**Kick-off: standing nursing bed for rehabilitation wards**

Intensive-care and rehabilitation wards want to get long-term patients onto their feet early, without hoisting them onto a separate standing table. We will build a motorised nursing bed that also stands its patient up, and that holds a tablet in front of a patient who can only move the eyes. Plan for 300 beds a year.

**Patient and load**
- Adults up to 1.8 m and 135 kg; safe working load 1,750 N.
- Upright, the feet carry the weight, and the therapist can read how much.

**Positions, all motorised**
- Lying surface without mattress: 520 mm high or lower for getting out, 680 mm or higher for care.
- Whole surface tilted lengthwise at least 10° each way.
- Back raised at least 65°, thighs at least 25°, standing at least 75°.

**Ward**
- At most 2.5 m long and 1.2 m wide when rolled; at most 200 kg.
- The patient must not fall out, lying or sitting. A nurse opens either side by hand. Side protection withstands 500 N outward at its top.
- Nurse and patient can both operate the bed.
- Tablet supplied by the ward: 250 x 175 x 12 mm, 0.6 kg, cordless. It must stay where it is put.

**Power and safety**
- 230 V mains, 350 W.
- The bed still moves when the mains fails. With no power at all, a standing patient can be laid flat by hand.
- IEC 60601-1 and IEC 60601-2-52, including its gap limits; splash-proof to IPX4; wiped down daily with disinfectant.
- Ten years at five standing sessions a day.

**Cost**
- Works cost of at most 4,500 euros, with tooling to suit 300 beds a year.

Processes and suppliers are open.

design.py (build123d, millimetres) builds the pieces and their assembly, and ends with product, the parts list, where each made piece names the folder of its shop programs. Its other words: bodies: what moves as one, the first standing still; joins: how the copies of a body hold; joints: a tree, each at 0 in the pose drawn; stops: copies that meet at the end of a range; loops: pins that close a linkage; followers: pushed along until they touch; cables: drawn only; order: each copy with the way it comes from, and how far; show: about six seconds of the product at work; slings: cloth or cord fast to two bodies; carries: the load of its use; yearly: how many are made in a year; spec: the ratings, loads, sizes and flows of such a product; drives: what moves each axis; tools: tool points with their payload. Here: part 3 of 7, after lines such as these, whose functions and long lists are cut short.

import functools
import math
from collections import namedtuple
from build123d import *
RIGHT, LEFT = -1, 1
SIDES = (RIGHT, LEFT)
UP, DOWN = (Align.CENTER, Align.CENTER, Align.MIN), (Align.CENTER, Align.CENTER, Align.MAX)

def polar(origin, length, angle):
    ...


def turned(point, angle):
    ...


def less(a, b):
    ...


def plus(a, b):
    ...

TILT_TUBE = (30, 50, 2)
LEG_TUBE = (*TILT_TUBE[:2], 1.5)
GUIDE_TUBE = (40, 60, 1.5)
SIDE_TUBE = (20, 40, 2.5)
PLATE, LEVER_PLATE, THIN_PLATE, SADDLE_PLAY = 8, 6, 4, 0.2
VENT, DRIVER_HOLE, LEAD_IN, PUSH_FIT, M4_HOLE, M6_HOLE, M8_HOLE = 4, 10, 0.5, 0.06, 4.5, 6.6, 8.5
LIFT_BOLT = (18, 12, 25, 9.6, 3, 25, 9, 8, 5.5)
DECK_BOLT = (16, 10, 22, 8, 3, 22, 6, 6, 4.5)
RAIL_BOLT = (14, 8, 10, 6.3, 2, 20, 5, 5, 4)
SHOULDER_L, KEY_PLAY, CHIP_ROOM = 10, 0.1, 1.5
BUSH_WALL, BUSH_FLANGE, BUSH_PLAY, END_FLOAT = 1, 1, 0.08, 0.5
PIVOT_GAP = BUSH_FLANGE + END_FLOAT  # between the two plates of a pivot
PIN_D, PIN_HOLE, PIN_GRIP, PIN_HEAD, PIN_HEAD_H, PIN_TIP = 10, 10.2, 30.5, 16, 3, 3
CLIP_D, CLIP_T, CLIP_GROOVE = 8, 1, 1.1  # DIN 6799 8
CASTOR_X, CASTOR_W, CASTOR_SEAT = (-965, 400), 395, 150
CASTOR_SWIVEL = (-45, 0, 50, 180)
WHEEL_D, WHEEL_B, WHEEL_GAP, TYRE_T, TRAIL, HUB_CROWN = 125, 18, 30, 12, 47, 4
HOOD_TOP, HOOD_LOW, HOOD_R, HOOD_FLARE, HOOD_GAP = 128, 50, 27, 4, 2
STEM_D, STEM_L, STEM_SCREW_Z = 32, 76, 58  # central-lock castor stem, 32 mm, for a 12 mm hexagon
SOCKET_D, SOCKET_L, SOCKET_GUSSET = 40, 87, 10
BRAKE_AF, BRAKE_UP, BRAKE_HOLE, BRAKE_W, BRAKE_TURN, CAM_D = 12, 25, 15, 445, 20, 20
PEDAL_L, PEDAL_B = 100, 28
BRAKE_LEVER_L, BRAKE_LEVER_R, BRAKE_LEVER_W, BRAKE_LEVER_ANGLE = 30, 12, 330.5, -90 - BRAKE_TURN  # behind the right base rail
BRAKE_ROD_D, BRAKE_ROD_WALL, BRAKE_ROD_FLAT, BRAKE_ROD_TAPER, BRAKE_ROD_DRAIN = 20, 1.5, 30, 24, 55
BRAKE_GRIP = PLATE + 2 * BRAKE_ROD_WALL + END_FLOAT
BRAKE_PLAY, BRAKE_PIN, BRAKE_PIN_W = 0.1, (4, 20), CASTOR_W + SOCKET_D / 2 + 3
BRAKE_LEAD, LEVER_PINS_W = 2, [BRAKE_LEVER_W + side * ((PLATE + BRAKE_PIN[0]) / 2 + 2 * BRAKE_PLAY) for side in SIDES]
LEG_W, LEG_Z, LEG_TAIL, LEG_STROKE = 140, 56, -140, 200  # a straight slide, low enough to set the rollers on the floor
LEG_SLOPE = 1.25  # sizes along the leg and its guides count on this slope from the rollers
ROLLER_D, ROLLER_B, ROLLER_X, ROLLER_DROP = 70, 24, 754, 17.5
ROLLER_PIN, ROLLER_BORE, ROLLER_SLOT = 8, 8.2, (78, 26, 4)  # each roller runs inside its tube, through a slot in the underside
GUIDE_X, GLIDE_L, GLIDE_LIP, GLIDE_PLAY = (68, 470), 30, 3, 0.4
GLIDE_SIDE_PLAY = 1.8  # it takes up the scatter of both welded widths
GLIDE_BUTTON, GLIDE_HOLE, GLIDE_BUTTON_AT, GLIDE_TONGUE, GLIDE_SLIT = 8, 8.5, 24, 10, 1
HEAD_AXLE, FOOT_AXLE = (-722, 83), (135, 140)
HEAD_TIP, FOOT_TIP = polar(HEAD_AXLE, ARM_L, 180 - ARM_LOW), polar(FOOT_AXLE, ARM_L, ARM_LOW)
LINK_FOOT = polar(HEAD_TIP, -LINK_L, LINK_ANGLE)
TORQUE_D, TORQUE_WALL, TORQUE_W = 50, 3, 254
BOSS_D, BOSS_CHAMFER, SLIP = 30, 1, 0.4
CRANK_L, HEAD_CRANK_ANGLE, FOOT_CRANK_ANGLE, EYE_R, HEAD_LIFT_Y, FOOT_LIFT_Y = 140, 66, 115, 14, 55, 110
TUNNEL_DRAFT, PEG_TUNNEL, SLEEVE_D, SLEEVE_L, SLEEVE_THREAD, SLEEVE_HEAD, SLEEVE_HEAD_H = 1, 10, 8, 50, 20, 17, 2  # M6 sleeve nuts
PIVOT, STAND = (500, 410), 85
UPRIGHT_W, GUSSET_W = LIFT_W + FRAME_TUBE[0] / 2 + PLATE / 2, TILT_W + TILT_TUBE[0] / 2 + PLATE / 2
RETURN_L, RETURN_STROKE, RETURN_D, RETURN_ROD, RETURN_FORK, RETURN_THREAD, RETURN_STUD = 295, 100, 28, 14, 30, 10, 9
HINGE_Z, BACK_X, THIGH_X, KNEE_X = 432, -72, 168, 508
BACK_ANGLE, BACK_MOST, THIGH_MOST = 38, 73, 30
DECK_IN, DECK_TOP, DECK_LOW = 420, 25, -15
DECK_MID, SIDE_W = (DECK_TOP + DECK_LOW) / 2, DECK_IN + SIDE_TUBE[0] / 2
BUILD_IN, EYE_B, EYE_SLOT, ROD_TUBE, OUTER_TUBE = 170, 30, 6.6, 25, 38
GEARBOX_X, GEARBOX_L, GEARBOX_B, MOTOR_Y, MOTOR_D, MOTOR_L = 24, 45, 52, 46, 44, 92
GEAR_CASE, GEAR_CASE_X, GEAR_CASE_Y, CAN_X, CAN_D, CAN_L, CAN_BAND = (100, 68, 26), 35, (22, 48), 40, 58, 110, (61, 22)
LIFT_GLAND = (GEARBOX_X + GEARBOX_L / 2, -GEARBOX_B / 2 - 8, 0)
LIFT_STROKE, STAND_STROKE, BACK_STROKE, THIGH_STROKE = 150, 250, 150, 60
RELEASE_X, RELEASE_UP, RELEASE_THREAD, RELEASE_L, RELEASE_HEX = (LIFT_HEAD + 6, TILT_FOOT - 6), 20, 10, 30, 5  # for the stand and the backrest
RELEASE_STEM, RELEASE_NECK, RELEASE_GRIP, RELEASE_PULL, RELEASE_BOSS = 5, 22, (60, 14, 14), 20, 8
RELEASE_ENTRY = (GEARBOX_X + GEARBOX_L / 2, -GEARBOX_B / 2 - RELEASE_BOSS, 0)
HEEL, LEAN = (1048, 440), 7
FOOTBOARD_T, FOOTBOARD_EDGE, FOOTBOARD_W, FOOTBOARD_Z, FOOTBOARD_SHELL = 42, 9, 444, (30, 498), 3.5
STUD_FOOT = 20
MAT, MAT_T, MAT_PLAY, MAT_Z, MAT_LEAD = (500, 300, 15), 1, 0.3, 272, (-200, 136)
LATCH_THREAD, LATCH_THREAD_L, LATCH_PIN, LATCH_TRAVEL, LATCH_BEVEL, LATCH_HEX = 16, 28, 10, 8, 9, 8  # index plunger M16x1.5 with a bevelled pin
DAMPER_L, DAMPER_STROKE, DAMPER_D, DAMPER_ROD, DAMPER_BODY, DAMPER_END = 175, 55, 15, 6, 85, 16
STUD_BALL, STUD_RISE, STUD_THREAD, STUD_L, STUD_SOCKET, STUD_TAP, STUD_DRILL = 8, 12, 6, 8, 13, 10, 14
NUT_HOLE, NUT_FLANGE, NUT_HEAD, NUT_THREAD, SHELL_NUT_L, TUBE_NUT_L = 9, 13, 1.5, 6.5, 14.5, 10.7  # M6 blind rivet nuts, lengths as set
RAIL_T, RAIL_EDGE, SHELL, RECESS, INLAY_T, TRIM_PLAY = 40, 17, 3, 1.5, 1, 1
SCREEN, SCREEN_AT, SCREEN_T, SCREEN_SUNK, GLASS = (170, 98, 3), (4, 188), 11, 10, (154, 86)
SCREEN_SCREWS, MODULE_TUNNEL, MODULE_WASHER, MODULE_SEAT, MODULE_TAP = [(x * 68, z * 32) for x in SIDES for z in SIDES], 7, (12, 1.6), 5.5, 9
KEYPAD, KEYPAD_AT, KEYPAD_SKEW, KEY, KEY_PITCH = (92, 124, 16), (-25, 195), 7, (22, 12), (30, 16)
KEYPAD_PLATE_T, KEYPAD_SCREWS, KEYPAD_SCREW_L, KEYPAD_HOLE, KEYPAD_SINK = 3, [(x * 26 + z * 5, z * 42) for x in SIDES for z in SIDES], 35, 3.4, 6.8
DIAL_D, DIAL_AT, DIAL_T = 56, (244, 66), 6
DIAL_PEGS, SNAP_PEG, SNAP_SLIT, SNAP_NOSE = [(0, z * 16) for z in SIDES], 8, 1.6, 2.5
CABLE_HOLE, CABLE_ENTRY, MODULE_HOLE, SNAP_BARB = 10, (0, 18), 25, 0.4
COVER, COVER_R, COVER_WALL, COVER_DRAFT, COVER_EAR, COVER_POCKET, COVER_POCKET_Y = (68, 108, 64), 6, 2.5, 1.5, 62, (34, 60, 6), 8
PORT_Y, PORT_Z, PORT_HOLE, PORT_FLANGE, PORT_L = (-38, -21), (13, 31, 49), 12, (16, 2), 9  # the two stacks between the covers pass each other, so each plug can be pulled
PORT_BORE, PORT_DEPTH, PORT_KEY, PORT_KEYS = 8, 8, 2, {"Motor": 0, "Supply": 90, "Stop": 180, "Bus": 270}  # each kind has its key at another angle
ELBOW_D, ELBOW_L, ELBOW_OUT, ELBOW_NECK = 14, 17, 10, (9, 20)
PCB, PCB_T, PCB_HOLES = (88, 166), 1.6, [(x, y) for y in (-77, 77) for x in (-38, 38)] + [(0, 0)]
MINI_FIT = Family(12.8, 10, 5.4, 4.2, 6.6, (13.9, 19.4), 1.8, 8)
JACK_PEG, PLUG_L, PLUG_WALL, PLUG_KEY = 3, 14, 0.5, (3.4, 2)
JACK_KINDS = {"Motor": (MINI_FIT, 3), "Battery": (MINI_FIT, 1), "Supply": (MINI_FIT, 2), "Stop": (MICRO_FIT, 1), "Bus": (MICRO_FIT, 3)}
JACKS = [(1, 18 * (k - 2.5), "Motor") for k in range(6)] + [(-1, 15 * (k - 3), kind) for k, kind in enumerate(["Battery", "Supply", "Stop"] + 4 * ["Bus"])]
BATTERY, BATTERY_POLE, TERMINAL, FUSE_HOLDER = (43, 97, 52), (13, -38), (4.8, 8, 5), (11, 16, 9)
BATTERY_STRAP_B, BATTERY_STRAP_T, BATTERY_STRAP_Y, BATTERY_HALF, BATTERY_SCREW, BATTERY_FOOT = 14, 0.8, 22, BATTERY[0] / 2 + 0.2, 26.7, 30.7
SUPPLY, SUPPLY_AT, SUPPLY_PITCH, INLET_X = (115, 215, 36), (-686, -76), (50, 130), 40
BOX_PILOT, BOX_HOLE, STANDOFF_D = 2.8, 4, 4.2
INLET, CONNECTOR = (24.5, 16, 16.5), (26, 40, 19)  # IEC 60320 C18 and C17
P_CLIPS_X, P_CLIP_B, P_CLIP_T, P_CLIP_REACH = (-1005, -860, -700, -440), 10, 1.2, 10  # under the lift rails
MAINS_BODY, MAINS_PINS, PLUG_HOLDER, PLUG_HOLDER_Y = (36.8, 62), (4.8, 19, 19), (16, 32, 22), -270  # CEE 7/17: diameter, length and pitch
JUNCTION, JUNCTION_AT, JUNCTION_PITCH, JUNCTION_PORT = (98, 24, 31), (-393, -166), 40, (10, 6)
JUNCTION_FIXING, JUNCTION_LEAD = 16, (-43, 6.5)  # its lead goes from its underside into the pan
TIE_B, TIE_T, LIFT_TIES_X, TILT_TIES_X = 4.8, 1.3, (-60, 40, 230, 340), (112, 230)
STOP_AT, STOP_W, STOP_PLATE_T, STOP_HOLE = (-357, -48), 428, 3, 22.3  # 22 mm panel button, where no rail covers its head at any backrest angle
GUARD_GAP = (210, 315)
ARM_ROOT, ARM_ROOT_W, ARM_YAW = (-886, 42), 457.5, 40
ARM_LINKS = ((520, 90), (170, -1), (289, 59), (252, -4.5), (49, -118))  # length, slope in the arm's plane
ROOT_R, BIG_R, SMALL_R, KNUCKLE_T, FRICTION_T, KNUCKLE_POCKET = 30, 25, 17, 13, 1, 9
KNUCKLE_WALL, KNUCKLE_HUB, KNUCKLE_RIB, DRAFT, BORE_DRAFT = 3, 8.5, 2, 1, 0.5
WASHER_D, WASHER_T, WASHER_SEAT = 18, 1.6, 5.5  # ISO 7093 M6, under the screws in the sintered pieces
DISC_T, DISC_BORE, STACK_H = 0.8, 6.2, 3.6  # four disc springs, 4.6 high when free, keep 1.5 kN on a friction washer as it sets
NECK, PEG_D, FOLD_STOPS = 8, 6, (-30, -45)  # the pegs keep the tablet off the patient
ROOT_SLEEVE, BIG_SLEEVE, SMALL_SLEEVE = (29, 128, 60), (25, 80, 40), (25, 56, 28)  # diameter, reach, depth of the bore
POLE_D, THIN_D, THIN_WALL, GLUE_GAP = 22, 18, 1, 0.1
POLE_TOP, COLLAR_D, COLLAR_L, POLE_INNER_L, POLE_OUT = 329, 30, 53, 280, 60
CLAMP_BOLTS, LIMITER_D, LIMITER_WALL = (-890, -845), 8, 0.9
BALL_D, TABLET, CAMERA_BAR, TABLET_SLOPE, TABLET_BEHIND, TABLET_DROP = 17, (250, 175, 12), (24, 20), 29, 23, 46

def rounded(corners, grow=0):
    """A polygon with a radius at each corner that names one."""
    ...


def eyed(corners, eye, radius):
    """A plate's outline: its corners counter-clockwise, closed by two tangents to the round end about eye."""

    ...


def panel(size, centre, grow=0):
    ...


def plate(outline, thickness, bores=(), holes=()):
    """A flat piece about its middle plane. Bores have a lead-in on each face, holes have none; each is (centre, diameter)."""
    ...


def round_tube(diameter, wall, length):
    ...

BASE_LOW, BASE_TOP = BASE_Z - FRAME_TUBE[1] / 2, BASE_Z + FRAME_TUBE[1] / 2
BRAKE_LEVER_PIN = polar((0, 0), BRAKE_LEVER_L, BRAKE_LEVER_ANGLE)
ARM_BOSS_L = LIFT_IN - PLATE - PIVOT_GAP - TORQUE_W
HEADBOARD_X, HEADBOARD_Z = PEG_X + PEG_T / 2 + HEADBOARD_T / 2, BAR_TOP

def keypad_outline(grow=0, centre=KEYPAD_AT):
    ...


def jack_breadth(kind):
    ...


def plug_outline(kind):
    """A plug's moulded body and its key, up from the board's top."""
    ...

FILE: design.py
def make_release_tab():
    half = TILT_TUBE[0] / 2 - 3
    return plate(eyed([(-half, -RELEASE_UP), (half, -RELEASE_UP)], (0, 0), half), THIN_PLATE, holes=[((0, 0), RELEASE_THREAD + SLIP)])


def make_battery_strap():
    t, half, high, end = BATTERY_STRAP_T, BATTERY_HALF, BATTERY[2], BATTERY_FOOT
    right = [(half, high, t), (half, 0, 2 * t), (end, 0), (end, t), (half + t, t, t), (half + t, high + t, 2 * t)]
    with BuildPart() as strap:
        extrude(Plane.XZ * rounded(right + [(-corner[0], *corner[1:]) for corner in reversed(right)]), BATTERY_STRAP_B / 2, both=True)
        with GridLocations(2 * BATTERY_SCREW, 0, 2, 1):
            Cylinder(BOX_HOLE / 2, 4 * t, mode=Mode.SUBTRACT)
    return strap.part


def make_control_board():
    with BuildPart() as board:
        with BuildSketch():
            Rectangle(*PCB)
            with Locations(*PCB_HOLES):
                Circle(1.6, mode=Mode.SUBTRACT)
            for way, y, kind in JACKS:
                family, columns = JACK_KINDS[kind]
                with Locations((way * (PCB[0] / 2 - family.peg), y)), GridLocations(0, 2 * family.pitch, 1, 1 + (family == MINI_FIT and columns > 2)):
                    Circle(JACK_PEG / 2, mode=Mode.SUBTRACT)  # for the sockets' pegs
                with Locations(*[(way * (PCB[0] / 2 - row), y) for row in family.rows]), GridLocations(0, family.pitch, 1, columns):
                    Circle(family.pin / 2, mode=Mode.SUBTRACT)
        extrude(amount=PCB_T)
    return board.part


def make_stop_plate():
    top = DECK_LOW - STOP_AT[1]
    return plate(eyed([(36, top), (-36, top)], (0, 0), 27), STOP_PLATE_T, holes=[((0, 0), STOP_HOLE)])


# ---- Tablet arm: a knuckle's disc lies on one side (face) of z = 0, and its sleeve runs along +x

KNUCKLE_GRIP = FRICTION_T / 2 + KNUCKLE_T - KNUCKLE_POCKET


def knuckle_disc(radius, face):
    with BuildPart() as disc:
        with BuildSketch(Plane((0, 0, face * FRICTION_T / 2), z_dir=(0, 0, face))):
            Circle(radius)
        extrude(amount=KNUCKLE_T, taper=DRAFT)
        fillet(disc.edges().group_by(Axis.Z)[-1 if face > 0 else 0], 4)
    return disc.part


def knuckle_room(radius, face, washer=False):
    """What a knuckle leaves free: the other disc, the friction washer, the screw, and a pocket for its nut, head or washer."""
    with BuildPart() as room:
        with BuildSketch(Plane((0, 0, face * (WASHER_SEAT if washer else KNUCKLE_GRIP)), x_dir=(1, 0, 0), z_dir=(0, 0, face))):
            Circle(WASHER_D / 2 + 0.5) if washer else RegularPolygon(5.15, 6, major_radius=False)
        extrude(amount=20, taper=-DRAFT)
        Cylinder(M6_HOLE / 2, 40)
        with BuildSketch(Plane((0, 0, face * FRICTION_T / 2), z_dir=(0, 0, -face))):
            Circle(radius + NECK)
        extrude(amount=25, taper=-DRAFT)
    return room.part


def stop_peg(radius, sleeve, angle):
    """An ear on a lower disc, with a peg that the next link's neck meets when it lies at that angle."""
    reach = radius + NECK - PEG_D / 2 - 0.5
    place = polar((0, 0), reach, angle - math.degrees(math.asin((sleeve[0] / 2 + 0.3 + PEG_D / 2) / reach)))
    with BuildPart() as peg:
        with BuildSketch(Plane.XY.offset(-FRICTION_T / 2)):
            SlotCenterPoint((0.8 * place[0], 0.8 * place[1]), place, PEG_D)
        extrude(amount=-PEG_D - 2)
        with Locations(place):
            Cylinder(PEG_D / 2, 2 * PEG_D)
    return peg.part

def knuckle_pockets(radius, sleeve):
    """What is cored out from the washer's side: six pockets between ribs, and a ribbed trough under the neck."""
    deep = KNUCKLE_T - KNUCKLE_WALL
    with BuildPart() as pockets:
        with BuildSketch(Plane.XZ):
            with Locations((KNUCKLE_HUB, FRICTION_T / 2)):
                Trapezoid(radius - KNUCKLE_WALL - KNUCKLE_HUB, deep, 90 - DRAFT, align=Align.MIN)
        revolve(axis=Axis.Z)
        for angle in (30, 90, 150):
            with BuildSketch(Plane.YZ.rotated((0, 0, angle))):
                with Locations((0, FRICTION_T / 2 + deep / 2)):
                    Trapezoid(KNUCKLE_RIB, deep + 1, 90 - DRAFT, rotation=180)
            extrude(amount=radius, both=True, mode=Mode.SUBTRACT)
        fillet(pockets.edges().filter_by_position(Axis.Z, FRICTION_T, KNUCKLE_T), KNUCKLE_WALL / 2)
        with BuildSketch():
            Polygon((radius, 0), (radius + NECK - 1.2, 0), (radius + NECK - 1.6, sleeve[0] / 2 - KNUCKLE_WALL), (radius + 0.4, sleeve[0] / 2 - KNUCKLE_WALL), align=None)
        revolve(axis=Axis.X, revolution_arc=180)
        with BuildSketch(Plane.YZ.offset(radius)):
            with Locations(*[(side * sleeve[0] / 8, sleeve[0] / 4 - 1) for side in SIDES]):
                Trapezoid(KNUCKLE_WALL + 0.5, sleeve[0] / 2, 90 - DRAFT, rotation=180)
        extrude(amount=NECK, mode=Mode.SUBTRACT)
    return pockets.part


def knuckle_bore(radius, sleeve, tube):
    """The tube's seat, and the hollow behind it."""
    (_, reach, depth), slope, floor = sleeve, math.tan(math.radians(BORE_DRAFT)), radius + NECK + 2
    seat, inner = (tube + GLUE_GAP) / 2, tube / 2 - 0.6
    with BuildPart() as bore:
        with BuildSketch():
            Polygon((floor, 0), (reach, 0), (reach, seat + depth * slope + LEAD_IN), (reach - LEAD_IN, seat + depth * slope), (reach - depth, seat), (reach - depth, inner),
                    (floor, inner - (reach - depth - floor) * slope), align=None)
        revolve(axis=Axis.X)
    return bore.part


def knuckle(radius, sleeve, tube):
    diameter, reach, _ = sleeve
    with BuildPart() as piece:
        with BuildSketch():
            add(rounded([(radius - 6, 0), (reach, 0), (reach, diameter / 2 - 0.4, 1), (radius - 4, diameter / 2 + 0.3)]))
        revolve(axis=Axis.X)
        add(knuckle_disc(radius, 1))
        for hollow_part in (knuckle_room(radius, 1), knuckle_pockets(radius, sleeve), knuckle_bore(radius, sleeve, tube)):
            add(hollow_part, mode=Mode.SUBTRACT)
    return piece.part


def make_root_knuckle():
    return knuckle(ROOT_R, ROOT_SLEEVE, POLE_D)


def make_big_knuckle():
    return knuckle(BIG_R, BIG_SLEEVE, THIN_D)


def make_small_knuckle():
    return knuckle(SMALL_R, SMALL_SLEEVE, THIN_D)


def make_short_link():
    length = ARM_LINKS[1][0]
    with BuildPart() as link:
        with Locations(Location((SMALL_R / 2, 0, 0), (0, 90, 0))):
            Cylinder(BIG_SLEEVE[0] / 2 - 0.5, length - (SMALL_R + BIG_R) / 2, align=UP)
        for x, radius in ((0, SMALL_R), (length, BIG_R)):
            with Locations((x, 0, 0)):
                add(knuckle_disc(radius, -1))
                add(knuckle_room(radius, -1, True), mode=Mode.SUBTRACT)
        with Locations((length, 0, 0)):
            add(stop_peg(BIG_R, BIG_SLEEVE, ARM_LINKS[2][1] - ARM_LINKS[1][1] + FOLD_STOPS[1]))
    return link.part


CLAMP_T, CLAMP_SINK = ARM_ROOT_W - FRICTION_T / 2 - SIDE_W - SIDE_TUBE[0] / 2, 7
LIMITER_L = CLAMP_T - CLAMP_SINK - NUT_HEAD
CLAMP_HOLES = [less((u, DECK_MID), ARM_ROOT) for u in CLAMP_BOLTS]


def make_arm_clamp():
    low, top = DECK_LOW - ARM_ROOT[1], DECK_TOP - ARM_ROOT[1]
    with BuildPart() as clamp:
        extrude(Plane.XY.offset(-FRICTION_T / 2) * rounded([(-24, low, 8), (58, low, 8), (58, top, 8), (-24, top)]), -CLAMP_T)
        add(knuckle_disc(ROOT_R, -1))
        add(knuckle_room(ROOT_R, -1, True), mode=Mode.SUBTRACT)
        add(stop_peg(ROOT_R, ROOT_SLEEVE, ARM_LINKS[0][1] + FOLD_STOPS[0]))
        with Locations(*[(*place, -FRICTION_T / 2) for place in CLAMP_HOLES]):
            CounterBoreHole(LIMITER_D / 2, 5.5, CLAMP_SINK)
        with Locations(*[(*place, -FRICTION_T / 2 - CLAMP_T) for place in CLAMP_HOLES]):
            Cylinder(7, NUT_HEAD, align=UP, mode=Mode.SUBTRACT)  # seats on the rivet nuts' heads
    return clamp.part


def friction_washer(radius):
    with BuildSketch() as outline:
        Circle(radius - 1)
    return plate(outline.sketch, FRICTION_T, holes=[((0, 0), M6_HOLE)])


def make_root_washer():
    return friction_washer(ROOT_R)


def make_big_washer():
    return friction_washer(BIG_R)


def make_small_washer():
    return friction_washer(SMALL_R)


ROOT_SEAT, BIG_SEAT, SMALL_SEAT = (sleeve[1] - sleeve[2] for sleeve in (ROOT_SLEEVE, BIG_SLEEVE, SMALL_SLEEVE))
UPPER_TUBE_L, FORE_TUBE_L = ARM_LINKS[2][0] - 2 * BIG_SEAT, ARM_LINKS[3][0] - BIG_SEAT - SMALL_SEAT


def make_upper_tube():
    return round_tube(THIN_D, THIN_WALL, UPPER_TUBE_L)


def make_fore_tube():
    return round_tube(THIN_D, THIN_WALL, FORE_TUBE_L)


# ---- Pins and pivot bolts


def clevis_pin(grip):
    """From under its head."""
    with BuildPart() as pin:
        Cylinder(PIN_D / 2, grip + CLIP_GROOVE + PIN_TIP, align=DOWN)
        chamfer(pin.edges().group_by(Axis.Z)[0], 1)
        Cylinder(PIN_HEAD / 2, PIN_HEAD_H, align=UP)
        with Locations((0, 0, -grip)):
            Cylinder(PIN_D, CLIP_GROOVE, align=DOWN, mode=Mode.SUBTRACT)
            Cylinder(CLIP_D / 2, CLIP_GROOVE, align=DOWN)
    return pin.part


def make_clevis_pin():
    return clevis_pin(PIN_GRIP)


def make_brake_pin():
    return clevis_pin(BRAKE_GRIP)


def pivot_bolt(shoulder, thread, length, relief, relief_length, head, head_height, key, key_depth):
    """From the shoulder's seat."""
    top = SHOULDER_L + head_height
    with BuildPart() as bolt:
        with Locations((0, 0, top)):
            Cylinder(head / 2, head_height, align=DOWN)
        chamfer(bolt.edges().group_by(Axis.Z)[-1], BOSS_CHAMFER)
        Cylinder(shoulder / 2, SHOULDER_L, align=UP)
        Cylinder(relief / 2, relief_length, align=DOWN)
        with Locations((0, 0, -relief_length)):
            Cylinder(thread / 2, length - relief_length, align=DOWN)
        chamfer(bolt.edges().group_by(Axis.Z)[0], (thread - relief) / 2)
        with BuildSketch(Plane.XY.offset(top)):
            RegularPolygon((key + KEY_PLAY) / 2, 6, major_radius=False)
        extrude(amount=-key_depth, mode=Mode.SUBTRACT)
        with Locations((0, 0, top)):
            Hole(key / 2 + KEY_PLAY, key_depth + CHIP_ROOM)  # the broach's pilot
    return bolt.part


def make_lift_bolt():
    return pivot_bolt(*LIFT_BOLT)


def make_deck_bolt():
    return pivot_bolt(*DECK_BOLT)


def make_rail_bolt():
    return pivot_bolt(*RAIL_BOLT)


# ---- Bought units


def make_pole():
    """The outer tube and twist collar of the telescopic pole, along z from the root's axis."""
    with BuildPart() as pole:
        with Locations((0, 0, POLE_TOP)):
            Cylinder(COLLAR_D / 2, COLLAR_L, align=DOWN)
        chamfer(pole.edges().filter_by(GeomType.CIRCLE), 3)
        with Locations((0, 0, ROOT_SEAT)):
            Cylinder(POLE_D / 2, POLE_TOP - COLLAR_L - ROOT_SEAT, align=UP)
            Cylinder(THIN_D / 2 + 0.05, POLE_TOP, align=UP, mode=Mode.SUBTRACT)
    return pole.part


def make_pole_slider():
    return round_tube(THIN_D, THIN_WALL, POLE_INNER_L)


def make_ball_stem():
    length = ARM_LINKS[4][0]
    with BuildPart() as stem:
        with Locations(Location((SMALL_R / 2, 0, 0), (0, 90, 0))):
            Cylinder(4, length - SMALL_R / 2, align=UP)
            Cylinder(7, SMALL_R, align=UP)
        with Locations((length, 0, 0)):
            Sphere(BALL_D / 2)
        add(knuckle_disc(SMALL_R, -1))
        add(knuckle_room(SMALL_R, -1), mode=Mode.SUBTRACT)
    return stem.part


HOLDER_CONE = 62


def make_tablet_holder():
    """About the ball's centre; the tablet lies toward -z, and +y is up along it."""
    high, thick = TABLET[1], TABLET[2]
    with BuildPart() as holder:
        with Locations((0, -TABLET_DROP, -TABLET_BEHIND + 5)):
            Box(50, high + 8, thick + 8, align=DOWN)
        with Locations((0, -TABLET_DROP - high / 2 + CAMERA_BAR[0] / 2, -TABLET_BEHIND - thick / 2)):
            Box(50, CAMERA_BAR[0] + 8, CAMERA_BAR[1] + 6)
            Box(60, *CAMERA_BAR, mode=Mode.SUBTRACT)
        with Locations((0, -TABLET_DROP, -TABLET_BEHIND)):
            Box(60, high, thick, align=DOWN, mode=Mode.SUBTRACT)
            Box(60, high - 8, 2 * thick, align=DOWN, mode=Mode.SUBTRACT)
        with Locations((0, -20, -TABLET_BEHIND + 4)):
            Box(44, 90, 8, align=UP)  # the jaws' spring case
        with Locations((0, 0, 5)):
            Cylinder(16, TABLET_BEHIND + 1, align=DOWN)  # socket and its nut
        Sphere(BALL_D / 2 + 0.02, mode=Mode.SUBTRACT)
        Cone(0, 10 * math.tan(math.radians(HOLDER_CONE)), 10, align=UP, mode=Mode.SUBTRACT)
    return holder.part


def make_tablet():
    with BuildPart() as tablet:
        with BuildSketch():
            RectangleRounded(TABLET[0], TABLET[1], 8)
        extrude(amount=-TABLET[2])
        fillet(tablet.edges().group_by(Axis.Z)[-1], 4)
        with Locations((0, (CAMERA_BAR[0] - TABLET[1]) / 2, -TABLET[2] / 2)):
            Box(TABLET[0] - 20, *CAMERA_BAR)  # the eye tracker
    return tablet.part


def actuator_barrel(stroke):
    """From the rear pin, which lies along y: the rear fork and the outer tube, which the rod leaves toward +x."""
    with BuildPart() as barrel:
        with Locations(Location((BUILD_IN + stroke - 46, 0, 0), (0, 90, 0))):
            Cylinder(OUTER_TUBE / 2, BUILD_IN + stroke - 46 - GEARBOX_X, align=DOWN)
            Cylinder(OUTER_TUBE / 2 + 1.5, 14, align=DOWN)  # wiper cap
        extrude(Plane.XZ * eyed([(GEARBOX_X, -EYE_R + 1), (GEARBOX_X, EYE_R - 1)], (0, 0), EYE_R - 1), EYE_B / 2, both=True)
        Box(2 * (GEARBOX_X - 3), EYE_SLOT, 2 * EYE_R, mode=Mode.SUBTRACT)
        Cylinder(PIN_HOLE / 2, EYE_B, rotation=(90, 0, 0), mode=Mode.SUBTRACT)
    return barrel.part


def rod_bore(stroke):
    with BuildPart() as bore:
        with Locations(Location((GEARBOX_X + 20, 0, 0), (0, 90, 0))):
            Cylinder(ROD_TUBE / 2 + 0.1, BUILD_IN + stroke, align=UP)
    return bore.part


def actuator_case(stroke, release=False):
    """The motor lies beside the tube, at +y."""
    with BuildPart() as case:
        with BuildSketch(Plane.YZ.offset(GEARBOX_X)):
            with Locations((MOTOR_Y / 2, 0)):
                SlotCenterToCenter(MOTOR_Y, GEARBOX_B)
        extrude(amount=GEARBOX_L)
        fillet(case.faces().filter_by(Axis.X).edges(), 3)
        with Locations(Location((GEARBOX_X + GEARBOX_L, MOTOR_Y, 0), (0, 90, 0))):
            Cylinder(MOTOR_D / 2, MOTOR_L, align=UP)
        fillet(case.edges().group_by(Axis.X)[-1], 6)
        with Locations(Location((GEARBOX_X, MOTOR_Y, 0), (0, 90, 0))):
            Cylinder(6, 8, align=DOWN)  # cable gland
        if release:
            with Locations(Location(RELEASE_ENTRY, (90, 0, 0))):
                Cylinder(6, RELEASE_BOSS + 2, align=DOWN)  # the quick release's cable enters here
        add(actuator_barrel(stroke))
        add(rod_bore(stroke), mode=Mode.SUBTRACT)
    return case.part


def make_lift_actuator():
    """The motor stands out toward +y."""
    with BuildPart() as case:
        extrude(Plane.XZ.offset(-GEAR_CASE_Y[1]) * panel(GEAR_CASE, (GEAR_CASE_X, 0)), GEAR_CASE_Y[1] - GEAR_CASE_Y[0])
        fillet(case.faces().filter_by(Axis.Y).edges(), 3)
        with Locations(Location((CAN_X, GEAR_CASE_Y[1], 0), (-90, 0, 0))):
            Cylinder(CAN_D / 2, CAN_L, align=UP)
            Cylinder(CAN_BAND[0] / 2, CAN_BAND[1], align=UP)
        fillet(case.edges().group_by(Axis.Y)[-1], 8)
        with Locations(Location((GEARBOX_X, 0, 0), (0, 90, 0))):
            Cylinder(GEARBOX_B / 2, GEARBOX_L, align=UP)
        with Locations(Location(LIFT_GLAND, (90, 0, 0))):
            Cylinder(6, 10, align=DOWN)
        add(actuator_barrel(LIFT_STROKE))
        add(rod_bore(LIFT_STROKE), mode=Mode.SUBTRACT)
    return case.part


def actuator_rod(stroke):
    """From the front pin."""
    with BuildPart() as rod:
        extrude(Plane.XZ * eyed([(-42, ROD_TUBE / 2 + 0.5), (-42, -ROD_TUBE / 2 - 0.5)], (0, 0), ROD_TUBE / 2 + 0.5), EYE_B / 2, both=True)
        with Locations(Location((-42, 0, 0), (0, 90, 0))):
            Cylinder(ROD_TUBE / 2, BUILD_IN + stroke - 42 - GEARBOX_X - 24, align=DOWN)
        Box(72, EYE_SLOT, 2 * ROD_TUBE, mode=Mode.SUBTRACT)
        Cylinder(PIN_HOLE / 2, EYE_B, rotation=(90, 0, 0), mode=Mode.SUBTRACT)
    return rod.part


def make_return_spring():
    """From its rod's pin, with x toward the head."""
    body = RETURN_L - RETURN_FORK - RETURN_STROKE - 2
    with BuildPart() as tube:
        with Locations(Location((RETURN_L, 0, 0), (0, 90, 0))):
            Cylinder(RETURN_D / 2, body, align=DOWN)
            fillet(tube.edges().filter_by(GeomType.CIRCLE), 2)
            Cylinder(RETURN_THREAD / 2, RETURN_STUD, align=UP)
            with Locations((0, 0, -6)):
                Cylinder(RETURN_ROD / 2 + 0.05, body, align=DOWN, mode=Mode.SUBTRACT)
    return tube.part


def make_return_spring_rod():
    with BuildPart() as rod:
        extrude(eyed([(RETURN_FORK, -RETURN_ROD), (RETURN_FORK, RETURN_ROD)], (0, 0), RETURN_ROD), EYE_B / 2, both=True)
        Box(2 * (RETURN_FORK - PLATE), 4 * RETURN_ROD, EYE_SLOT, mode=Mode.SUBTRACT)
        Hole(PIN_HOLE / 2)
        with Locations(Location((RETURN_FORK, 0, 0), (0, 90, 0))):
            Cylinder(RETURN_ROD / 2, RETURN_L - RETURN_FORK - RETURN_STROKE - 8, align=UP)
    return rod.part


def ball_socket(way):
    """About the ball's centre, with its shank along x."""
    with BuildPart() as socket:
        with Locations((0, 0, -0.3 * STUD_BALL)):
            Cylinder(STUD_SOCKET / 2, STUD_BALL, align=UP)
        with Locations(Rot(0, 90 * way, 0)):
            with Locations((0, 0, 0.4 * STUD_SOCKET)):
                Cylinder(STUD_BALL / 2, DAMPER_END - 0.4 * STUD_SOCKET, align=UP)
        Sphere(STUD_BALL / 2 + 0.1, mode=Mode.SUBTRACT)
    return socket.part


def make_rail_damper():
    with BuildPart() as tube:
        with Locations(Location((DAMPER_END + DAMPER_BODY, 0, 0), (0, 90, 0))):
            Cylinder(DAMPER_D / 2, DAMPER_BODY, align=DOWN)
            fillet(tube.edges().filter_by(GeomType.CIRCLE), 2)
            Cylinder(DAMPER_ROD / 2 + 0.05, DAMPER_BODY - 6, align=DOWN, mode=Mode.SUBTRACT)
        add(ball_socket(1))
    return tube.part


def make_rail_damper_rod():
    with BuildPart() as rod:
        with Locations(Location((-DAMPER_END, 0, 0), (0, 90, 0))):
            Cylinder(DAMPER_ROD / 2, DAMPER_L - 2 * DAMPER_END - DAMPER_STROKE - 8, align=DOWN)
        add(ball_socket(-1))
    return rod.part


def make_ball_stud():
    with BuildPart() as stud:
        with BuildSketch():
            RegularPolygon(STUD_BALL / 2, 6, major_radius=False)
        extrude(amount=STUD_RISE / 3)
        Cylinder(0.3 * STUD_BALL, STUD_RISE, align=UP)
        Cylinder(STUD_THREAD / 2, STUD_L, align=DOWN)
        with Locations((0, 0, STUD_RISE)):
            Sphere(STUD_BALL / 2)
    return stud.part


def make_clip():
    with BuildPart() as clip:
        with BuildSketch():
            Circle(CLIP_D)
            Circle(CLIP_D / 2, mode=Mode.SUBTRACT)
            Rectangle(CLIP_D, 0.85 * CLIP_D, align=(Align.MIN, Align.CENTER), mode=Mode.SUBTRACT)
        extrude(amount=CLIP_T)
    return clip.part


def bush(shaft):
    with BuildPart() as piece:
        Cylinder(shaft / 2 + BUSH_WALL, PLATE, align=DOWN)
        chamfer(piece.edges().group_by(Axis.Z)[0], 0.4)
        Cylinder(shaft / 2 + 4, BUSH_FLANGE, align=UP)
        Cylinder((shaft + BUSH_PLAY) / 2, 3 * PLATE, mode=Mode.SUBTRACT)
    return piece.part


def screw(diameter, length, head, head_height, key, domed=True):
    with BuildPart() as piece:
        Cylinder(head / 2, head_height, align=UP)
        fillet(piece.edges().group_by(Axis.Z)[-1], 0.7 * head_height if domed else 0.5)
        Cylinder(diameter / 2, length, align=DOWN)
        with BuildSketch(Plane.XY.offset(head_height)):
            RegularPolygon(key / 2, 6, major_radius=False)
        extrude(amount=-0.55 * head_height, mode=Mode.SUBTRACT)
    return piece.part


def make_keypad_screw():
    with BuildPart() as piece:
        Cone(1.5, 3.35, 1.85, align=DOWN)
        Cylinder(1.5, KEYPAD_SCREW_L, align=DOWN)
        with BuildSketch():
            RegularPolygon(1, 6, major_radius=False)
        extrude(amount=-1.3, mode=Mode.SUBTRACT)
    return piece.part


def lock_nut(thread, flats, hexagon, height):
    with BuildPart() as nut:
        with BuildSketch():
            RegularPolygon(flats / 2, 6, major_radius=False)
        extrude(amount=hexagon)
        Cylinder(0.45 * flats, height, align=UP)
        Hole(thread / 2)
    return nut.part


def rivet_nut(length):
    """From the wall's face; its thread lies at the far end."""
    with BuildPart() as nut:
        Cylinder(NUT_FLANGE / 2, NUT_HEAD, align=UP)
        Cylinder(NUT_HOLE / 2, length, align=DOWN)
        Hole(3)
        with Locations((0, 0, NUT_THREAD - length)):
            Cylinder(3.6, length, align=UP, mode=Mode.SUBTRACT)
    return nut.part


def make_sleeve_nut():
    with BuildPart() as nut:
        add(screw(SLEEVE_D, SLEEVE_L, SLEEVE_HEAD, SLEEVE_HEAD_H, 4))
        with Locations((0, 0, -SLEEVE_L)):
            Cylinder(3, SLEEVE_THREAD, align=UP, mode=Mode.SUBTRACT)
    return nut.part


def snap_peg(wall):
    """From the wall's face: a hollow, split peg with a barb behind the wall."""
    seat, tip = SNAP_PEG / 2, -wall - SNAP_NOSE
    with BuildPart() as peg:
        with BuildSketch(Plane.XZ):
            Polygon((0, 0), (0, -LEAD_IN), (seat - 1, -LEAD_IN), (seat - 1, tip), (seat - 0.5, tip), (seat + SNAP_BARB, -wall), (seat, -wall), (seat, 0), align=None)
        revolve(axis=Axis.Z)
        with Locations((0, 0, -LEAD_IN)), PolarLocations(0, 2, angular_range=180):
            Box(2 * SNAP_PEG, SNAP_SLIT, -tip, align=DOWN, mode=Mode.SUBTRACT)
    return peg.part


def make_pad_stud():
    with BuildPart() as stud:
        add(snap_peg(FOOTBOARD_SHELL))
        Cylinder(STUD_FOOT / 2, MAT_T, align=UP)
    return stud.part


def p_clip(cable):
    """From its screw's hole in the face that it lies on; the cable runs along x, at +y."""
    centre = (P_CLIP_REACH, cable / 2 + P_CLIP_T)
    with BuildPart() as clip:
        with BuildSketch(Plane.YZ):
            with Locations((-P_CLIP_B / 2, 0)):
                Rectangle(P_CLIP_REACH + P_CLIP_B / 2, 2 * P_CLIP_T, align=(Align.MIN, Align.MIN))
            with Locations(centre):
                Circle(centre[1])
                Circle(cable / 2, mode=Mode.SUBTRACT)
        extrude(amount=P_CLIP_B / 2, both=True)
        Hole(BOX_HOLE / 2)
    return clip.part


def make_mains_connector():
    """From the inlet's mouth; the lead leaves toward -y."""
    with BuildPart() as connector:
        Box(*CONNECTOR, align=(Align.CENTER, Align.MAX, Align.CENTER))
        fillet(connector.edges().filter_by(Axis.Y), 4)
        Box(INLET[0] + PUSH_FIT, *INLET[1:], align=(Align.CENTER, Align.MIN, Align.CENTER))
    return connector.part


def make_mains_plug():
    """From its face, with its pins toward -z."""
    (diameter, length), (pin, pin_length, pitch) = MAINS_BODY, MAINS_PINS
    with BuildPart() as piece:
        with BuildSketch(Plane.XZ):
            Polygon((0, 0), (diameter / 2, 0), (diameter / 2, 22), (9, 38), (5, length), (0, length), align=None)
        revolve(axis=Axis.Z)
        with GridLocations(0, pitch, 1, 2):
            Cylinder(pin / 2, pin_length, align=DOWN)
    return piece.part


def make_plug_holder():
    """A dummy socket that grips the mains plug's pins while the bed is moved."""
    pin, _, pitch = MAINS_PINS
    with BuildPart() as holder:
        Box(*PLUG_HOLDER, align=UP)
        fillet(holder.edges().filter_by(Axis.Z), 4)
        with Locations((0, 0, PLUG_HOLDER[2])):
            CounterBoreHole(BOX_HOLE / 2, BOX_HOLE, PLUG_HOLDER[2] - 2 * P_CLIP_T)
        with GridLocations(0, pitch, 1, 2):
            Hole((pin - PUSH_FIT) / 2)
    return holder.part


def make_junction_box():
    """Its three sockets take a handset and other accessories."""
    with BuildPart() as case:
        Box(*JUNCTION, align=UP)
        fillet(case.edges().filter_by(Axis.Y).group_by(Axis.Z)[-1], 6)
        fillet(case.faces().filter_by(Axis.Y).edges(), 2)
        with BuildSketch(Plane.XZ.offset(JUNCTION[1] / 2)):
            with Locations((0, JUNCTION[2] - 10)), GridLocations(JUNCTION_PITCH, 0, 3, 1):
                SlotOverall(*JUNCTION_PORT, rotation=90)
        extrude(amount=-10, mode=Mode.SUBTRACT)
        with GridLocations(2 * JUNCTION_FIXING, 0, 2, 1):
            Cylinder(2, MODULE_TAP, align=UP, mode=Mode.SUBTRACT)
    return case.part


def keyed_bore(kind, grow=0):
    with BuildSketch() as outline:
        Circle(PORT_BORE / 2 + grow)
        with PolarLocations(PORT_BORE / 2, 1, PORT_KEYS[kind]):
            Rectangle(0.7 * PORT_KEY, PORT_KEY)
    return outline.sketch


def panel_socket(kind):
    """From the wall's face; it snaps into its hole."""
    seat, (flange, rim) = PORT_HOLE / 2, PORT_FLANGE
    with BuildPart() as socket:
        with BuildSketch(Plane.XZ):
            Polygon((0, -PORT_L), (seat - 0.5, -PORT_L), (seat - 0.5, -COVER_WALL - SNAP_NOSE), (seat + SNAP_BARB, -COVER_WALL), (seat, -COVER_WALL),
                    (seat, 0), (flange / 2, 0), (flange / 2, rim), (0, rim), align=None)
        revolve(axis=Axis.Z)
        extrude(Plane.XY.offset(rim) * keyed_bore(kind), -PORT_DEPTH, mode=Mode.SUBTRACT)
    return socket.part


def elbow_plug(kind):
    """From the socket's mouth; its lead leaves toward +x."""
    with BuildPart() as piece:
        Cylinder(ELBOW_D / 2, ELBOW_L, align=UP)
        fillet(piece.edges().group_by(Axis.Z)[-1], 2)
        with Locations(Location((0, 0, ELBOW_OUT), (0, 90, 0))):
            Cylinder(ELBOW_NECK[0] / 2, ELBOW_NECK[1], align=UP)
        extrude(keyed_bore(kind, PUSH_FIT / 2), -PORT_DEPTH)
    return piece.part


def grommet(wall, bore):
    """From the wall's face: a flange outside, and a barb with a lead-in behind the wall."""
    seat = CABLE_HOLE / 2
    with BuildPart() as piece:
        with BuildSketch(Plane.XZ):
            add(rounded([(bore / 2, -wall - 2), (seat - 0.5, -wall - 2), (seat + SNAP_BARB, -wall), (seat, -wall), (seat, 0), (seat + 2, 0), (seat + 2, 1.5, 1), (bore / 2, 1.5)]))
        revolve(axis=Axis.Z)
    return piece.part


def washer(diameter, thickness, bore):
    with BuildPart() as piece:
        Cylinder(diameter / 2, thickness, align=UP)
        Hole(bore / 2)
    return piece.part


def make_spring_stack():
    """Two nested pairs of disc springs, rim to rim, as squeezed."""
    bore, rim, pair, middle = DISC_BORE / 2, WASHER_D / 2, 2 * DISC_T, STACK_H / 2
    with BuildPart() as stack:
        with BuildSketch(Plane.XZ):
            Polygon((bore, 0), (bore + 2, 0), (rim, middle - pair), (rim, middle + pair), (bore + 2, STACK_H), (bore, STACK_H), (bore, STACK_H - pair), (rim - 1, middle), (bore, pair), align=None)
        revolve(axis=Axis.Z)
    return stack.part


def make_release_body():
    with BuildPart() as body:
        Cylinder(RELEASE_THREAD / 2, RELEASE_L, align=DOWN)
        with BuildSketch():
            RegularPolygon(8, 6, major_radius=False)
        extrude(amount=RELEASE_HEX)
        with Locations((0, 0, RELEASE_HEX)):
            Hole(RELEASE_STEM / 2 + 0.03, RELEASE_L + 1)
    return body.part


def make_release_handle():
    with BuildPart() as handle:
        with Locations((0, 0, RELEASE_HEX + RELEASE_NECK)):
            Box(*RELEASE_GRIP, align=UP)
        fillet(handle.edges(), 4)
        with Locations((0, 0, RELEASE_HEX)):
            Cylinder(RELEASE_THREAD / 2, RELEASE_NECK, align=UP)
            Cylinder(RELEASE_STEM / 2, RELEASE_L, align=DOWN)
    return handle.part


def cable_tie(tube, over, beside):
    """Drawn round a frame rail and the loom, which stands so far over its top and beside its inner (-y) face."""
    half, high, radius = tube[0] / 2, tube[1] / 2, 2 * tube[2]
    corners = [(-half - beside, -high, radius), (half, -high, radius), (half, high + over, radius), (-half - beside, high + over, radius)]
    with BuildPart() as tie:
        with BuildSketch(Plane.YZ):
            add(rounded(corners, TIE_T))
            add(rounded(corners), mode=Mode.SUBTRACT)
        extrude(amount=TIE_B / 2, both=True)
        with Locations((0, -half - beside, 0)):
            Box(7.9, 5.6, 8, align=(Align.CENTER, Align.MAX, Align.CENTER))
    return tie.part


def make_thumb_screw():
    with BuildPart() as piece:
        Cylinder(6, 10, align=UP)
        with Locations((0, 0, 10)):
            Cylinder(12, 5, align=UP)
        Cylinder(3, 16, align=DOWN)
    return piece.part


def tube_plug(section):
    breadth, height, wall = section
    with BuildPart() as plug:
        with BuildSketch():
            RectangleRounded(height, breadth, 2 * wall)
        extrude(amount=4)
        fillet(plug.edges().group_by(Axis.Z)[-1], 1.5)
        with BuildSketch():
            RectangleRounded(height - 2 * wall + PUSH_FIT, breadth - 2 * wall + PUSH_FIT, wall)  # its ribs, as squeezed
            RectangleRounded(height - 2 * wall - 4, breadth - 2 * wall - 4, 1, mode=Mode.SUBTRACT)
        extrude(amount=-14)
    return plug.part


def round_plug(diameter, ribs, head, depth):
    with BuildPart() as cap:
        Cylinder(diameter / 2, head, align=UP)
        fillet(cap.edges().group_by(Axis.Z)[-1], head / 2)
        Cylinder(ribs / 2, depth, align=DOWN)
        Cylinder(ribs / 2 - 2.3, depth, align=DOWN, mode=Mode.SUBTRACT)
    return cap.part


def make_leg_glide():
    """Two tongues snap their buttons into the guide's holes; the leg inside then keeps them there."""
    breadth, height, wall = GUIDE_TUBE
    with BuildPart() as glide:
        with BuildSketch():
            RectangleRounded(height, breadth, 2 * wall)
        extrude(amount=GLIDE_LIP)
        with BuildSketch():
            RectangleRounded(height - 2 * wall, breadth - 2 * wall, wall)
        extrude(amount=-GLIDE_L)
        with Locations((0, 0, -GLIDE_BUTTON_AT)):
            Cylinder(GLIDE_BUTTON / 2, height, rotation=(0, 90, 0))
        with GridLocations(0, GLIDE_TONGUE + GLIDE_SLIT, 1, 2):
            Box(height, GLIDE_SLIT, GLIDE_L, align=DOWN, mode=Mode.SUBTRACT)
        with BuildSketch():
            RectangleRounded(LEG_TUBE[1] + GLIDE_PLAY, LEG_TUBE[0] + GLIDE_SIDE_PLAY, 2 * LEG_TUBE[2])
        extrude(amount=GLIDE_L, both=True, mode=Mode.SUBTRACT)
    return glide.part


def buffer(diameter, height, thread, stud):
    with BuildPart() as piece:
        Cylinder(diameter / 2, height, align=UP)
        fillet(piece.edges().group_by(Axis.Z)[-1], 4)
        Cylinder(thread / 2, stud, align=DOWN)
    return piece.part


def make_roller():
    with BuildPart() as roller:
        Cylinder(ROLLER_D / 2 - 5, ROLLER_B)
        Hole(ROLLER_BORE / 2)
    return roller.part


def make_roller_pin():
    with BuildPart() as pin:
        Cylinder((ROLLER_PIN + PUSH_FIT) / 2, LEG_TUBE[0])
        chamfer(pin.edges().filter_by(GeomType.CIRCLE), 0.3)
    return pin.part


def tyre(diameter, depth, breadth):
    with BuildPart() as piece:
        Cylinder(diameter / 2, breadth)
        fillet(piece.edges().filter_by(GeomType.CIRCLE), 0.7 * depth)
        Hole(diameter / 2 - depth)
    return piece.part


def make_castor_stem():
    """From its seat in the socket."""
    with BuildPart() as stem:
        Cylinder(STEM_D / 2 - 0.1, STEM_L, align=UP)
        chamfer(stem.edges().group_by(Axis.Z)[-1], 1)
        Cylinder(SOCKET_D / 2 - 1, CASTOR_SEAT - HOOD_TOP, align=DOWN)
        Cylinder(10, CASTOR_SEAT - HOOD_TOP + 30, align=DOWN)
        with Locations(Location((0, 0, BRAKE_UP), (90, 0, 0))):
            Cylinder(BRAKE_HOLE / 2, STEM_D, mode=Mode.SUBTRACT)
            Cylinder(CAM_D / 2 + 0.05, CAM_D + 0.2, mode=Mode.SUBTRACT)
        with Locations(Location((0, 0, STEM_SCREW_Z), (0, 90, 0))):
            Cylinder(3, STEM_D, align=UP, mode=Mode.SUBTRACT)
    return stem.part


def make_castor_cam():
    """It lies in the stem, and locks wheel and swivel when the brake shaft turns it."""
    with BuildPart() as cam:
        with BuildSketch():
            Circle(CAM_D / 2)
            RegularPolygon(BRAKE_AF / 2 + 0.04, 6, major_radius=False, mode=Mode.SUBTRACT)
        extrude(amount=CAM_D / 2, both=True)
    return cam.part


def make_castor_hood():
    """From the floor under the stem; the wheels trail toward +x, and its skirt comes down in front of them."""
    axle = Location((TRAIL, 0, WHEEL_D / 2), (90, 0, 0))
    with BuildPart() as hood:
        with BuildSketch(Plane.XZ):
            add(rounded([(0, HOOD_LOW), (HOOD_R + HOOD_FLARE, HOOD_LOW, 3), (HOOD_R, HOOD_TOP, 4), (0, HOOD_TOP)]))
        revolve(axis=Axis.Z)
        with Locations(axle):
            Cylinder(WHEEL_D / 2 - TYRE_T / 2, WHEEL_GAP - 2)
            Hole(5.05)
        with Locations(*[axle * Pos(0, 0, side * (WHEEL_GAP / 2 + 19)) for side in SIDES]):
            Cylinder(WHEEL_D / 2 + HOOD_GAP, 40, mode=Mode.SUBTRACT)
        with Locations((0, 0, HOOD_TOP)):
            Cylinder(10.05, 30.5, align=DOWN, mode=Mode.SUBTRACT)
    return hood.part


def make_castor_wheels():
    rim, face = WHEEL_D / 2 - TYRE_T, WHEEL_GAP / 2 + WHEEL_B
    with BuildPart() as wheels:
        with BuildSketch(Plane.XZ):
            add(rounded([(0, 0), (5, 0), (5, WHEEL_GAP / 2), (rim, WHEEL_GAP / 2), (rim, face), (0.7 * rim, face + HUB_CROWN, 100), (0, face + HUB_CROWN)]))
        revolve(axis=Axis.Z)
        mirror(about=Plane.XY)
    return wheels.part


def make_brake_pedal():
    with BuildPart() as pedal:
        extrude(eyed([(-PEDAL_L, 8, 4), (-PEDAL_L, -4, 4)], (0, 0), 15), PEDAL_B / 2, both=True)
        with BuildSketch():
            RegularPolygon((BRAKE_AF - PUSH_FIT) / 2, 6, major_radius=False)
        extrude(amount=PEDAL_B, both=True, mode=Mode.SUBTRACT)
    return pedal.part


def make_spring_pin():
    return round_tube(BRAKE_PIN[0] + PUSH_FIT / 2, 0.8, BRAKE_PIN[1])

def make_latch_body():
    with BuildPart() as body:
        Cylinder(LATCH_THREAD / 2, LATCH_THREAD_L, align=DOWN)
        with BuildSketch():
            RegularPolygon(9.5, 6, major_radius=False)
        extrude(amount=LATCH_HEX)
        Hole(LATCH_PIN / 2 + 0.03)
    return body.part


def make_latch_pin():
    """Its bevel faces -y, where the rising arm comes from; the body keeps it from turning."""
    with BuildPart() as pin:
        with Locations((0, 0, LATCH_HEX)):
            Cylinder(LATCH_PIN / 2, LATCH_HEX + LATCH_THREAD_L + LATCH_TRAVEL, align=DOWN)
        with BuildSketch(Plane.YZ):
            with Locations((-LATCH_PIN / 2, -LATCH_THREAD_L - LATCH_TRAVEL)):
                Polygon((-LATCH_BEVEL, 0), (LATCH_BEVEL, 0), (-LATCH_BEVEL, 2 * LATCH_TRAVEL), align=None)
        extrude(amount=LATCH_PIN, both=True, mode=Mode.SUBTRACT)
        with BuildSketch(Plane.XZ):
            with Locations((0, LATCH_HEX)):
                add(rounded([(0, 0), (9.5, 0), (9.5, 11, 5), (15.5, 17, 2), (15.5, 29, 7), (0, 29)]))
        revolve(axis=Axis.Z)
    return pin.part


def keypad(hand, rows, first):
    """A membrane keypad with embossed keys in two columns; hand -1 is the mirrored one."""
    slant = math.tan(math.radians(KEYPAD_SKEW))
    with BuildPart() as pad:
        extrude(keypad_outline(centre=(0, 0)), INLAY_T)
        with BuildSketch(Plane.XY.offset(INLAY_T)):
            with Locations(*[(column * KEY_PITCH[0] / 2 + y * slant, y) for column in SIDES for y in (first - row * KEY_PITCH[1] for row in range(rows))]):
                RectangleRounded(*KEY, 3)
        extrude(amount=0.8)
        if hand < 0:
            mirror(about=Plane.YZ, mode=Mode.REPLACE)
    return pad.part


def make_dial_case():
    peg = snap_peg(SHELL)
    with BuildPart() as case:
        Cylinder(DIAL_D / 2, DIAL_T, align=UP)
        with Locations((0, 0, 1.5)):
            Cylinder(DIAL_D / 2 - 1.5, DIAL_T, align=UP, mode=Mode.SUBTRACT)
            Cylinder(1.5, 3.5, align=UP)  # the pendulum's pin
            with PolarLocations(DIAL_D / 2 - 6, 24):
                Box(6, 0.6, 0.6, mode=Mode.SUBTRACT)  # a tick for each 15 degrees
        with Locations(*DIAL_PEGS):
            add(peg)
    return case.part


def make_dial_pendulum():
    with BuildPart() as pendulum:
        with BuildSketch():
            Circle(DIAL_D / 2 - 2.5)
            Rectangle(DIAL_D, DIAL_D, align=(Align.CENTER, Align.MIN), mode=Mode.SUBTRACT)
            Circle(4)
            Circle(1.55, mode=Mode.SUBTRACT)
        extrude(amount=3)
    return pendulum.part


def make_dial_lens():
    with BuildPart() as lens:
        Cylinder(DIAL_D / 2 - 1.5, 1, align=UP)
    return lens.part


def make_screen_case():
    with BuildPart() as case:
        extrude(panel(SCREEN, (0, 0)), SCREEN_T)
        with Locations((0, 0, SCREEN_T)):
            Box(*GLASS, 1, align=DOWN, mode=Mode.SUBTRACT)
        with Locations(*SCREEN_SCREWS):
            Cylinder(2, MODULE_TAP, align=UP, mode=Mode.SUBTRACT)
    return case.part


def block(size):
    with BuildPart() as piece:
        Box(*size, align=UP)
    return piece.part


def make_battery():
    with BuildPart() as battery:
        Box(*BATTERY, align=UP)
        fillet(battery.edges().group_by(Axis.Z)[-1], 2)
        with Locations(*[(side * BATTERY_POLE[0], BATTERY_POLE[1], BATTERY[2]) for side in SIDES]):
            Box(*TERMINAL, align=UP)
    return battery.part


def make_battery_link():
    """The series lead's end: it is pushed on a terminal, and holds the fuse."""
    with BuildPart() as link:
        Box(*FUSE_HOLDER, align=UP)
        Box(TERMINAL[0], TERMINAL[1] - PUSH_FIT, TERMINAL[2], align=UP, mode=Mode.SUBTRACT)
    return link.part


def make_power_supply():
    with BuildPart() as supply:
        Box(*SUPPLY, align=DOWN)
        fillet(supply.edges().filter_by(Axis.Z), 8)
        with GridLocations(*SUPPLY_PITCH, 2, 2):
            Cylinder(2, 9, align=DOWN, mode=Mode.SUBTRACT)
        with Locations((INLET_X, RIGHT * SUPPLY[1] / 2, -SUPPLY[2] / 2)):
            Box(*INLET, align=(Align.CENTER, Align.MIN, Align.CENTER), mode=Mode.SUBTRACT)
    return supply.part


def jack(kind):
    """From the middle of its mouth's lower edge; the plug comes from +x."""
    family, breadth = JACK_KINDS[kind][0], jack_breadth(kind)
    with BuildPart() as piece:
        Box(family.length, breadth, family.height, align=(Align.MAX, Align.CENTER, Align.MIN))
        with Locations((0, 0, family.height / 2)):
            Box(2 * family.deep, breadth - 1.6, family.height - 1.6, mode=Mode.SUBTRACT)
    return piece.part


def plug(kind):
    family = JACK_KINDS[kind][0]
    with BuildPart() as piece:
        extrude(Plane.YZ * plug_outline(kind), PLUG_L)
        with Locations((0, 0, family.height / 2)):
            Box(family.deep, jack_breadth(kind) - 1.6 + PUSH_FIT, family.height - 1.6, align=(Align.MAX, Align.CENTER, Align.CENTER))
    return piece.part


def make_stop_collar():
    with BuildPart() as collar:
        Cylinder(30, 12, align=UP)
        fillet(collar.edges().group_by(Axis.Z)[-1], 3)
        with Locations((0, 0, 3)):
            Cylinder(23, 12, align=UP, mode=Mode.SUBTRACT)
        extrude(Plane.XY.offset(3) * rounded([(0, 0), *[polar((0, 0), 80, angle) for angle in GUARD_GAP]]), 12, mode=Mode.SUBTRACT)  # the guard is open on one side
        Cylinder(14.5, 11, align=UP)
        Cylinder(11, 13, align=DOWN)
        Cylinder(9.1, 11, align=UP, mode=Mode.SUBTRACT)
    return collar.part


def make_stop_head():
    with BuildPart() as head:
        with Locations((0, 0, 16)):
            Cylinder(20, 19, align=UP)
        fillet(head.edges().group_by(Axis.Z)[-1], 9)
        with Locations(head.faces().sort_by(Axis.Z)[-1]):
            Hole(8, 1.5)
        with Locations((0, 0, 6)):
            Cylinder(9, 11, align=UP)
    return head.part


def make_stop_contacts():
    with BuildPart() as contacts:
        with Locations((0, 0, -STOP_PLATE_T)):
            Cylinder(14.5, 14, align=DOWN)
            Cylinder(11, 11, align=DOWN, mode=Mode.SUBTRACT)
        with Locations((0, 0, -STOP_PLATE_T - 14)):
            Box(38, 20, 28, align=DOWN)
    return contacts.part


# ---- Places


def upright(point, y, turn=0):
    """A plate that stands along the bed, with its origin at point (x, z)."""
    return Location((point[0], y, point[1]), (90, 0, turn))


def facing(point, w, side, way=1):
    """On one side of the bed, with z outward (way 1) or inward (-1)."""
    return Location((point[0], side * w, point[1]), (-90 * side * way, 0, 0))


def endwise(x, y, z, way):
    return Location((x, y, z), (0, 90 * way, 0))


def on_back(point):
    return plus((BACK_X, HINGE_Z), turned(point, -BACK_ANGLE))


def on_leg(x):
    return polar((ROLLER_X, LEG_Z), x - ROLLER_X, -LEG_SLOPE)


BACK = Location((BACK_X, 0, HINGE_Z), (0, BACK_ANGLE, 0))
DECK = Pos(0, 0, HINGE_Z)
LEG = Location((ROLLER_X, 0, LEG_Z), (0, LEG_SLOPE, 0)) * Pos(-ROLLER_X, 0, 0)
ROLLER_AXLE = polar((ROLLER_X, LEG_Z), ROLLER_DROP, -90 - LEG_SLOPE)
ACROSS = Plane(x_dir=(0, 1, 0), z_dir=(1, 0, 0), origin=(0, 0, 0)).location
FOOTBOARD = Location((HEEL[0], 0, HEEL[1]), (0, LEAN, 0)) * Pos(-FOOTBOARD_T / 2, 0, 0) * ACROSS
HEADBOARD = Pos(HEADBOARD_X, 0, HEADBOARD_Z) * ACROSS
CASTORS = [Location((x, side * CASTOR_W, 0), (0, 0, swivel)) for (x, side), swivel in zip([(x, side) for x in CASTOR_X for side in SIDES], CASTOR_SWIVEL)]
SOCKETS = [Pos(x, side * CASTOR_W, CASTOR_SEAT) for x in CASTOR_X for side in SIDES]
AXLE = Location((TRAIL, 0, WHEEL_D / 2), (90, 0, 0))
BRAKE, FOOT_BRAKE = BRAKES = [(x, CASTOR_SEAT + BRAKE_UP) for x in CASTOR_X]
BRAKE_LEVER_Y, BRAKE_ROD_Y = RIGHT * BRAKE_LEVER_W, RIGHT * (BRAKE_LEVER_W - (PLATE + END_FLOAT) / 2 - BRAKE_ROD_WALL)
BRAKE_PINS = [Pos(FOOT_BRAKE[0], side * BRAKE_PIN_W, FOOT_BRAKE[1]) for side in SIDES] + [Pos(x, RIGHT * w, z) for x, z in BRAKES for w in LEVER_PINS_W]  # the foot shaft's ends; each side of a lever
ROD_PINS = [facing(plus(brake, BRAKE_LEVER_PIN), abs(BRAKE_ROD_Y) - BRAKE_ROD_WALL, RIGHT, -1) for brake in BRAKES]
SOCKET_GUSSETS = [Plane((x + end * (SOCKET_D + THIN_PLATE) / 2, side * CASTOR_W, BASE_TOP), x_dir=(0, side, 0), z_dir=(side, 0, 0)).location for x in CASTOR_X for side in SIDES for end in SIDES]
BACK_HINGE, THIGH_HINGE, KNEE = (BACK_X, HINGE_Z), (THIGH_X, HINGE_Z), (KNEE_X, HINGE_Z)

# Pivots: place, the face that the bolt's shoulder seats on, and which way its head points
LIFT_PIVOTS = [(HEAD_AXLE, TORQUE_W + ARM_BOSS_L, 1), (FOOT_AXLE, TORQUE_W + ARM_BOSS_L, 1), (PIVOT, UPRIGHT_W + PLATE / 2 + PIVOT_GAP, -1),
               (HEAD_TIP, TORQUE_W, -1), (FOOT_TIP, TORQUE_W, -1), (LINK_FOOT, TORQUE_W, -1)]
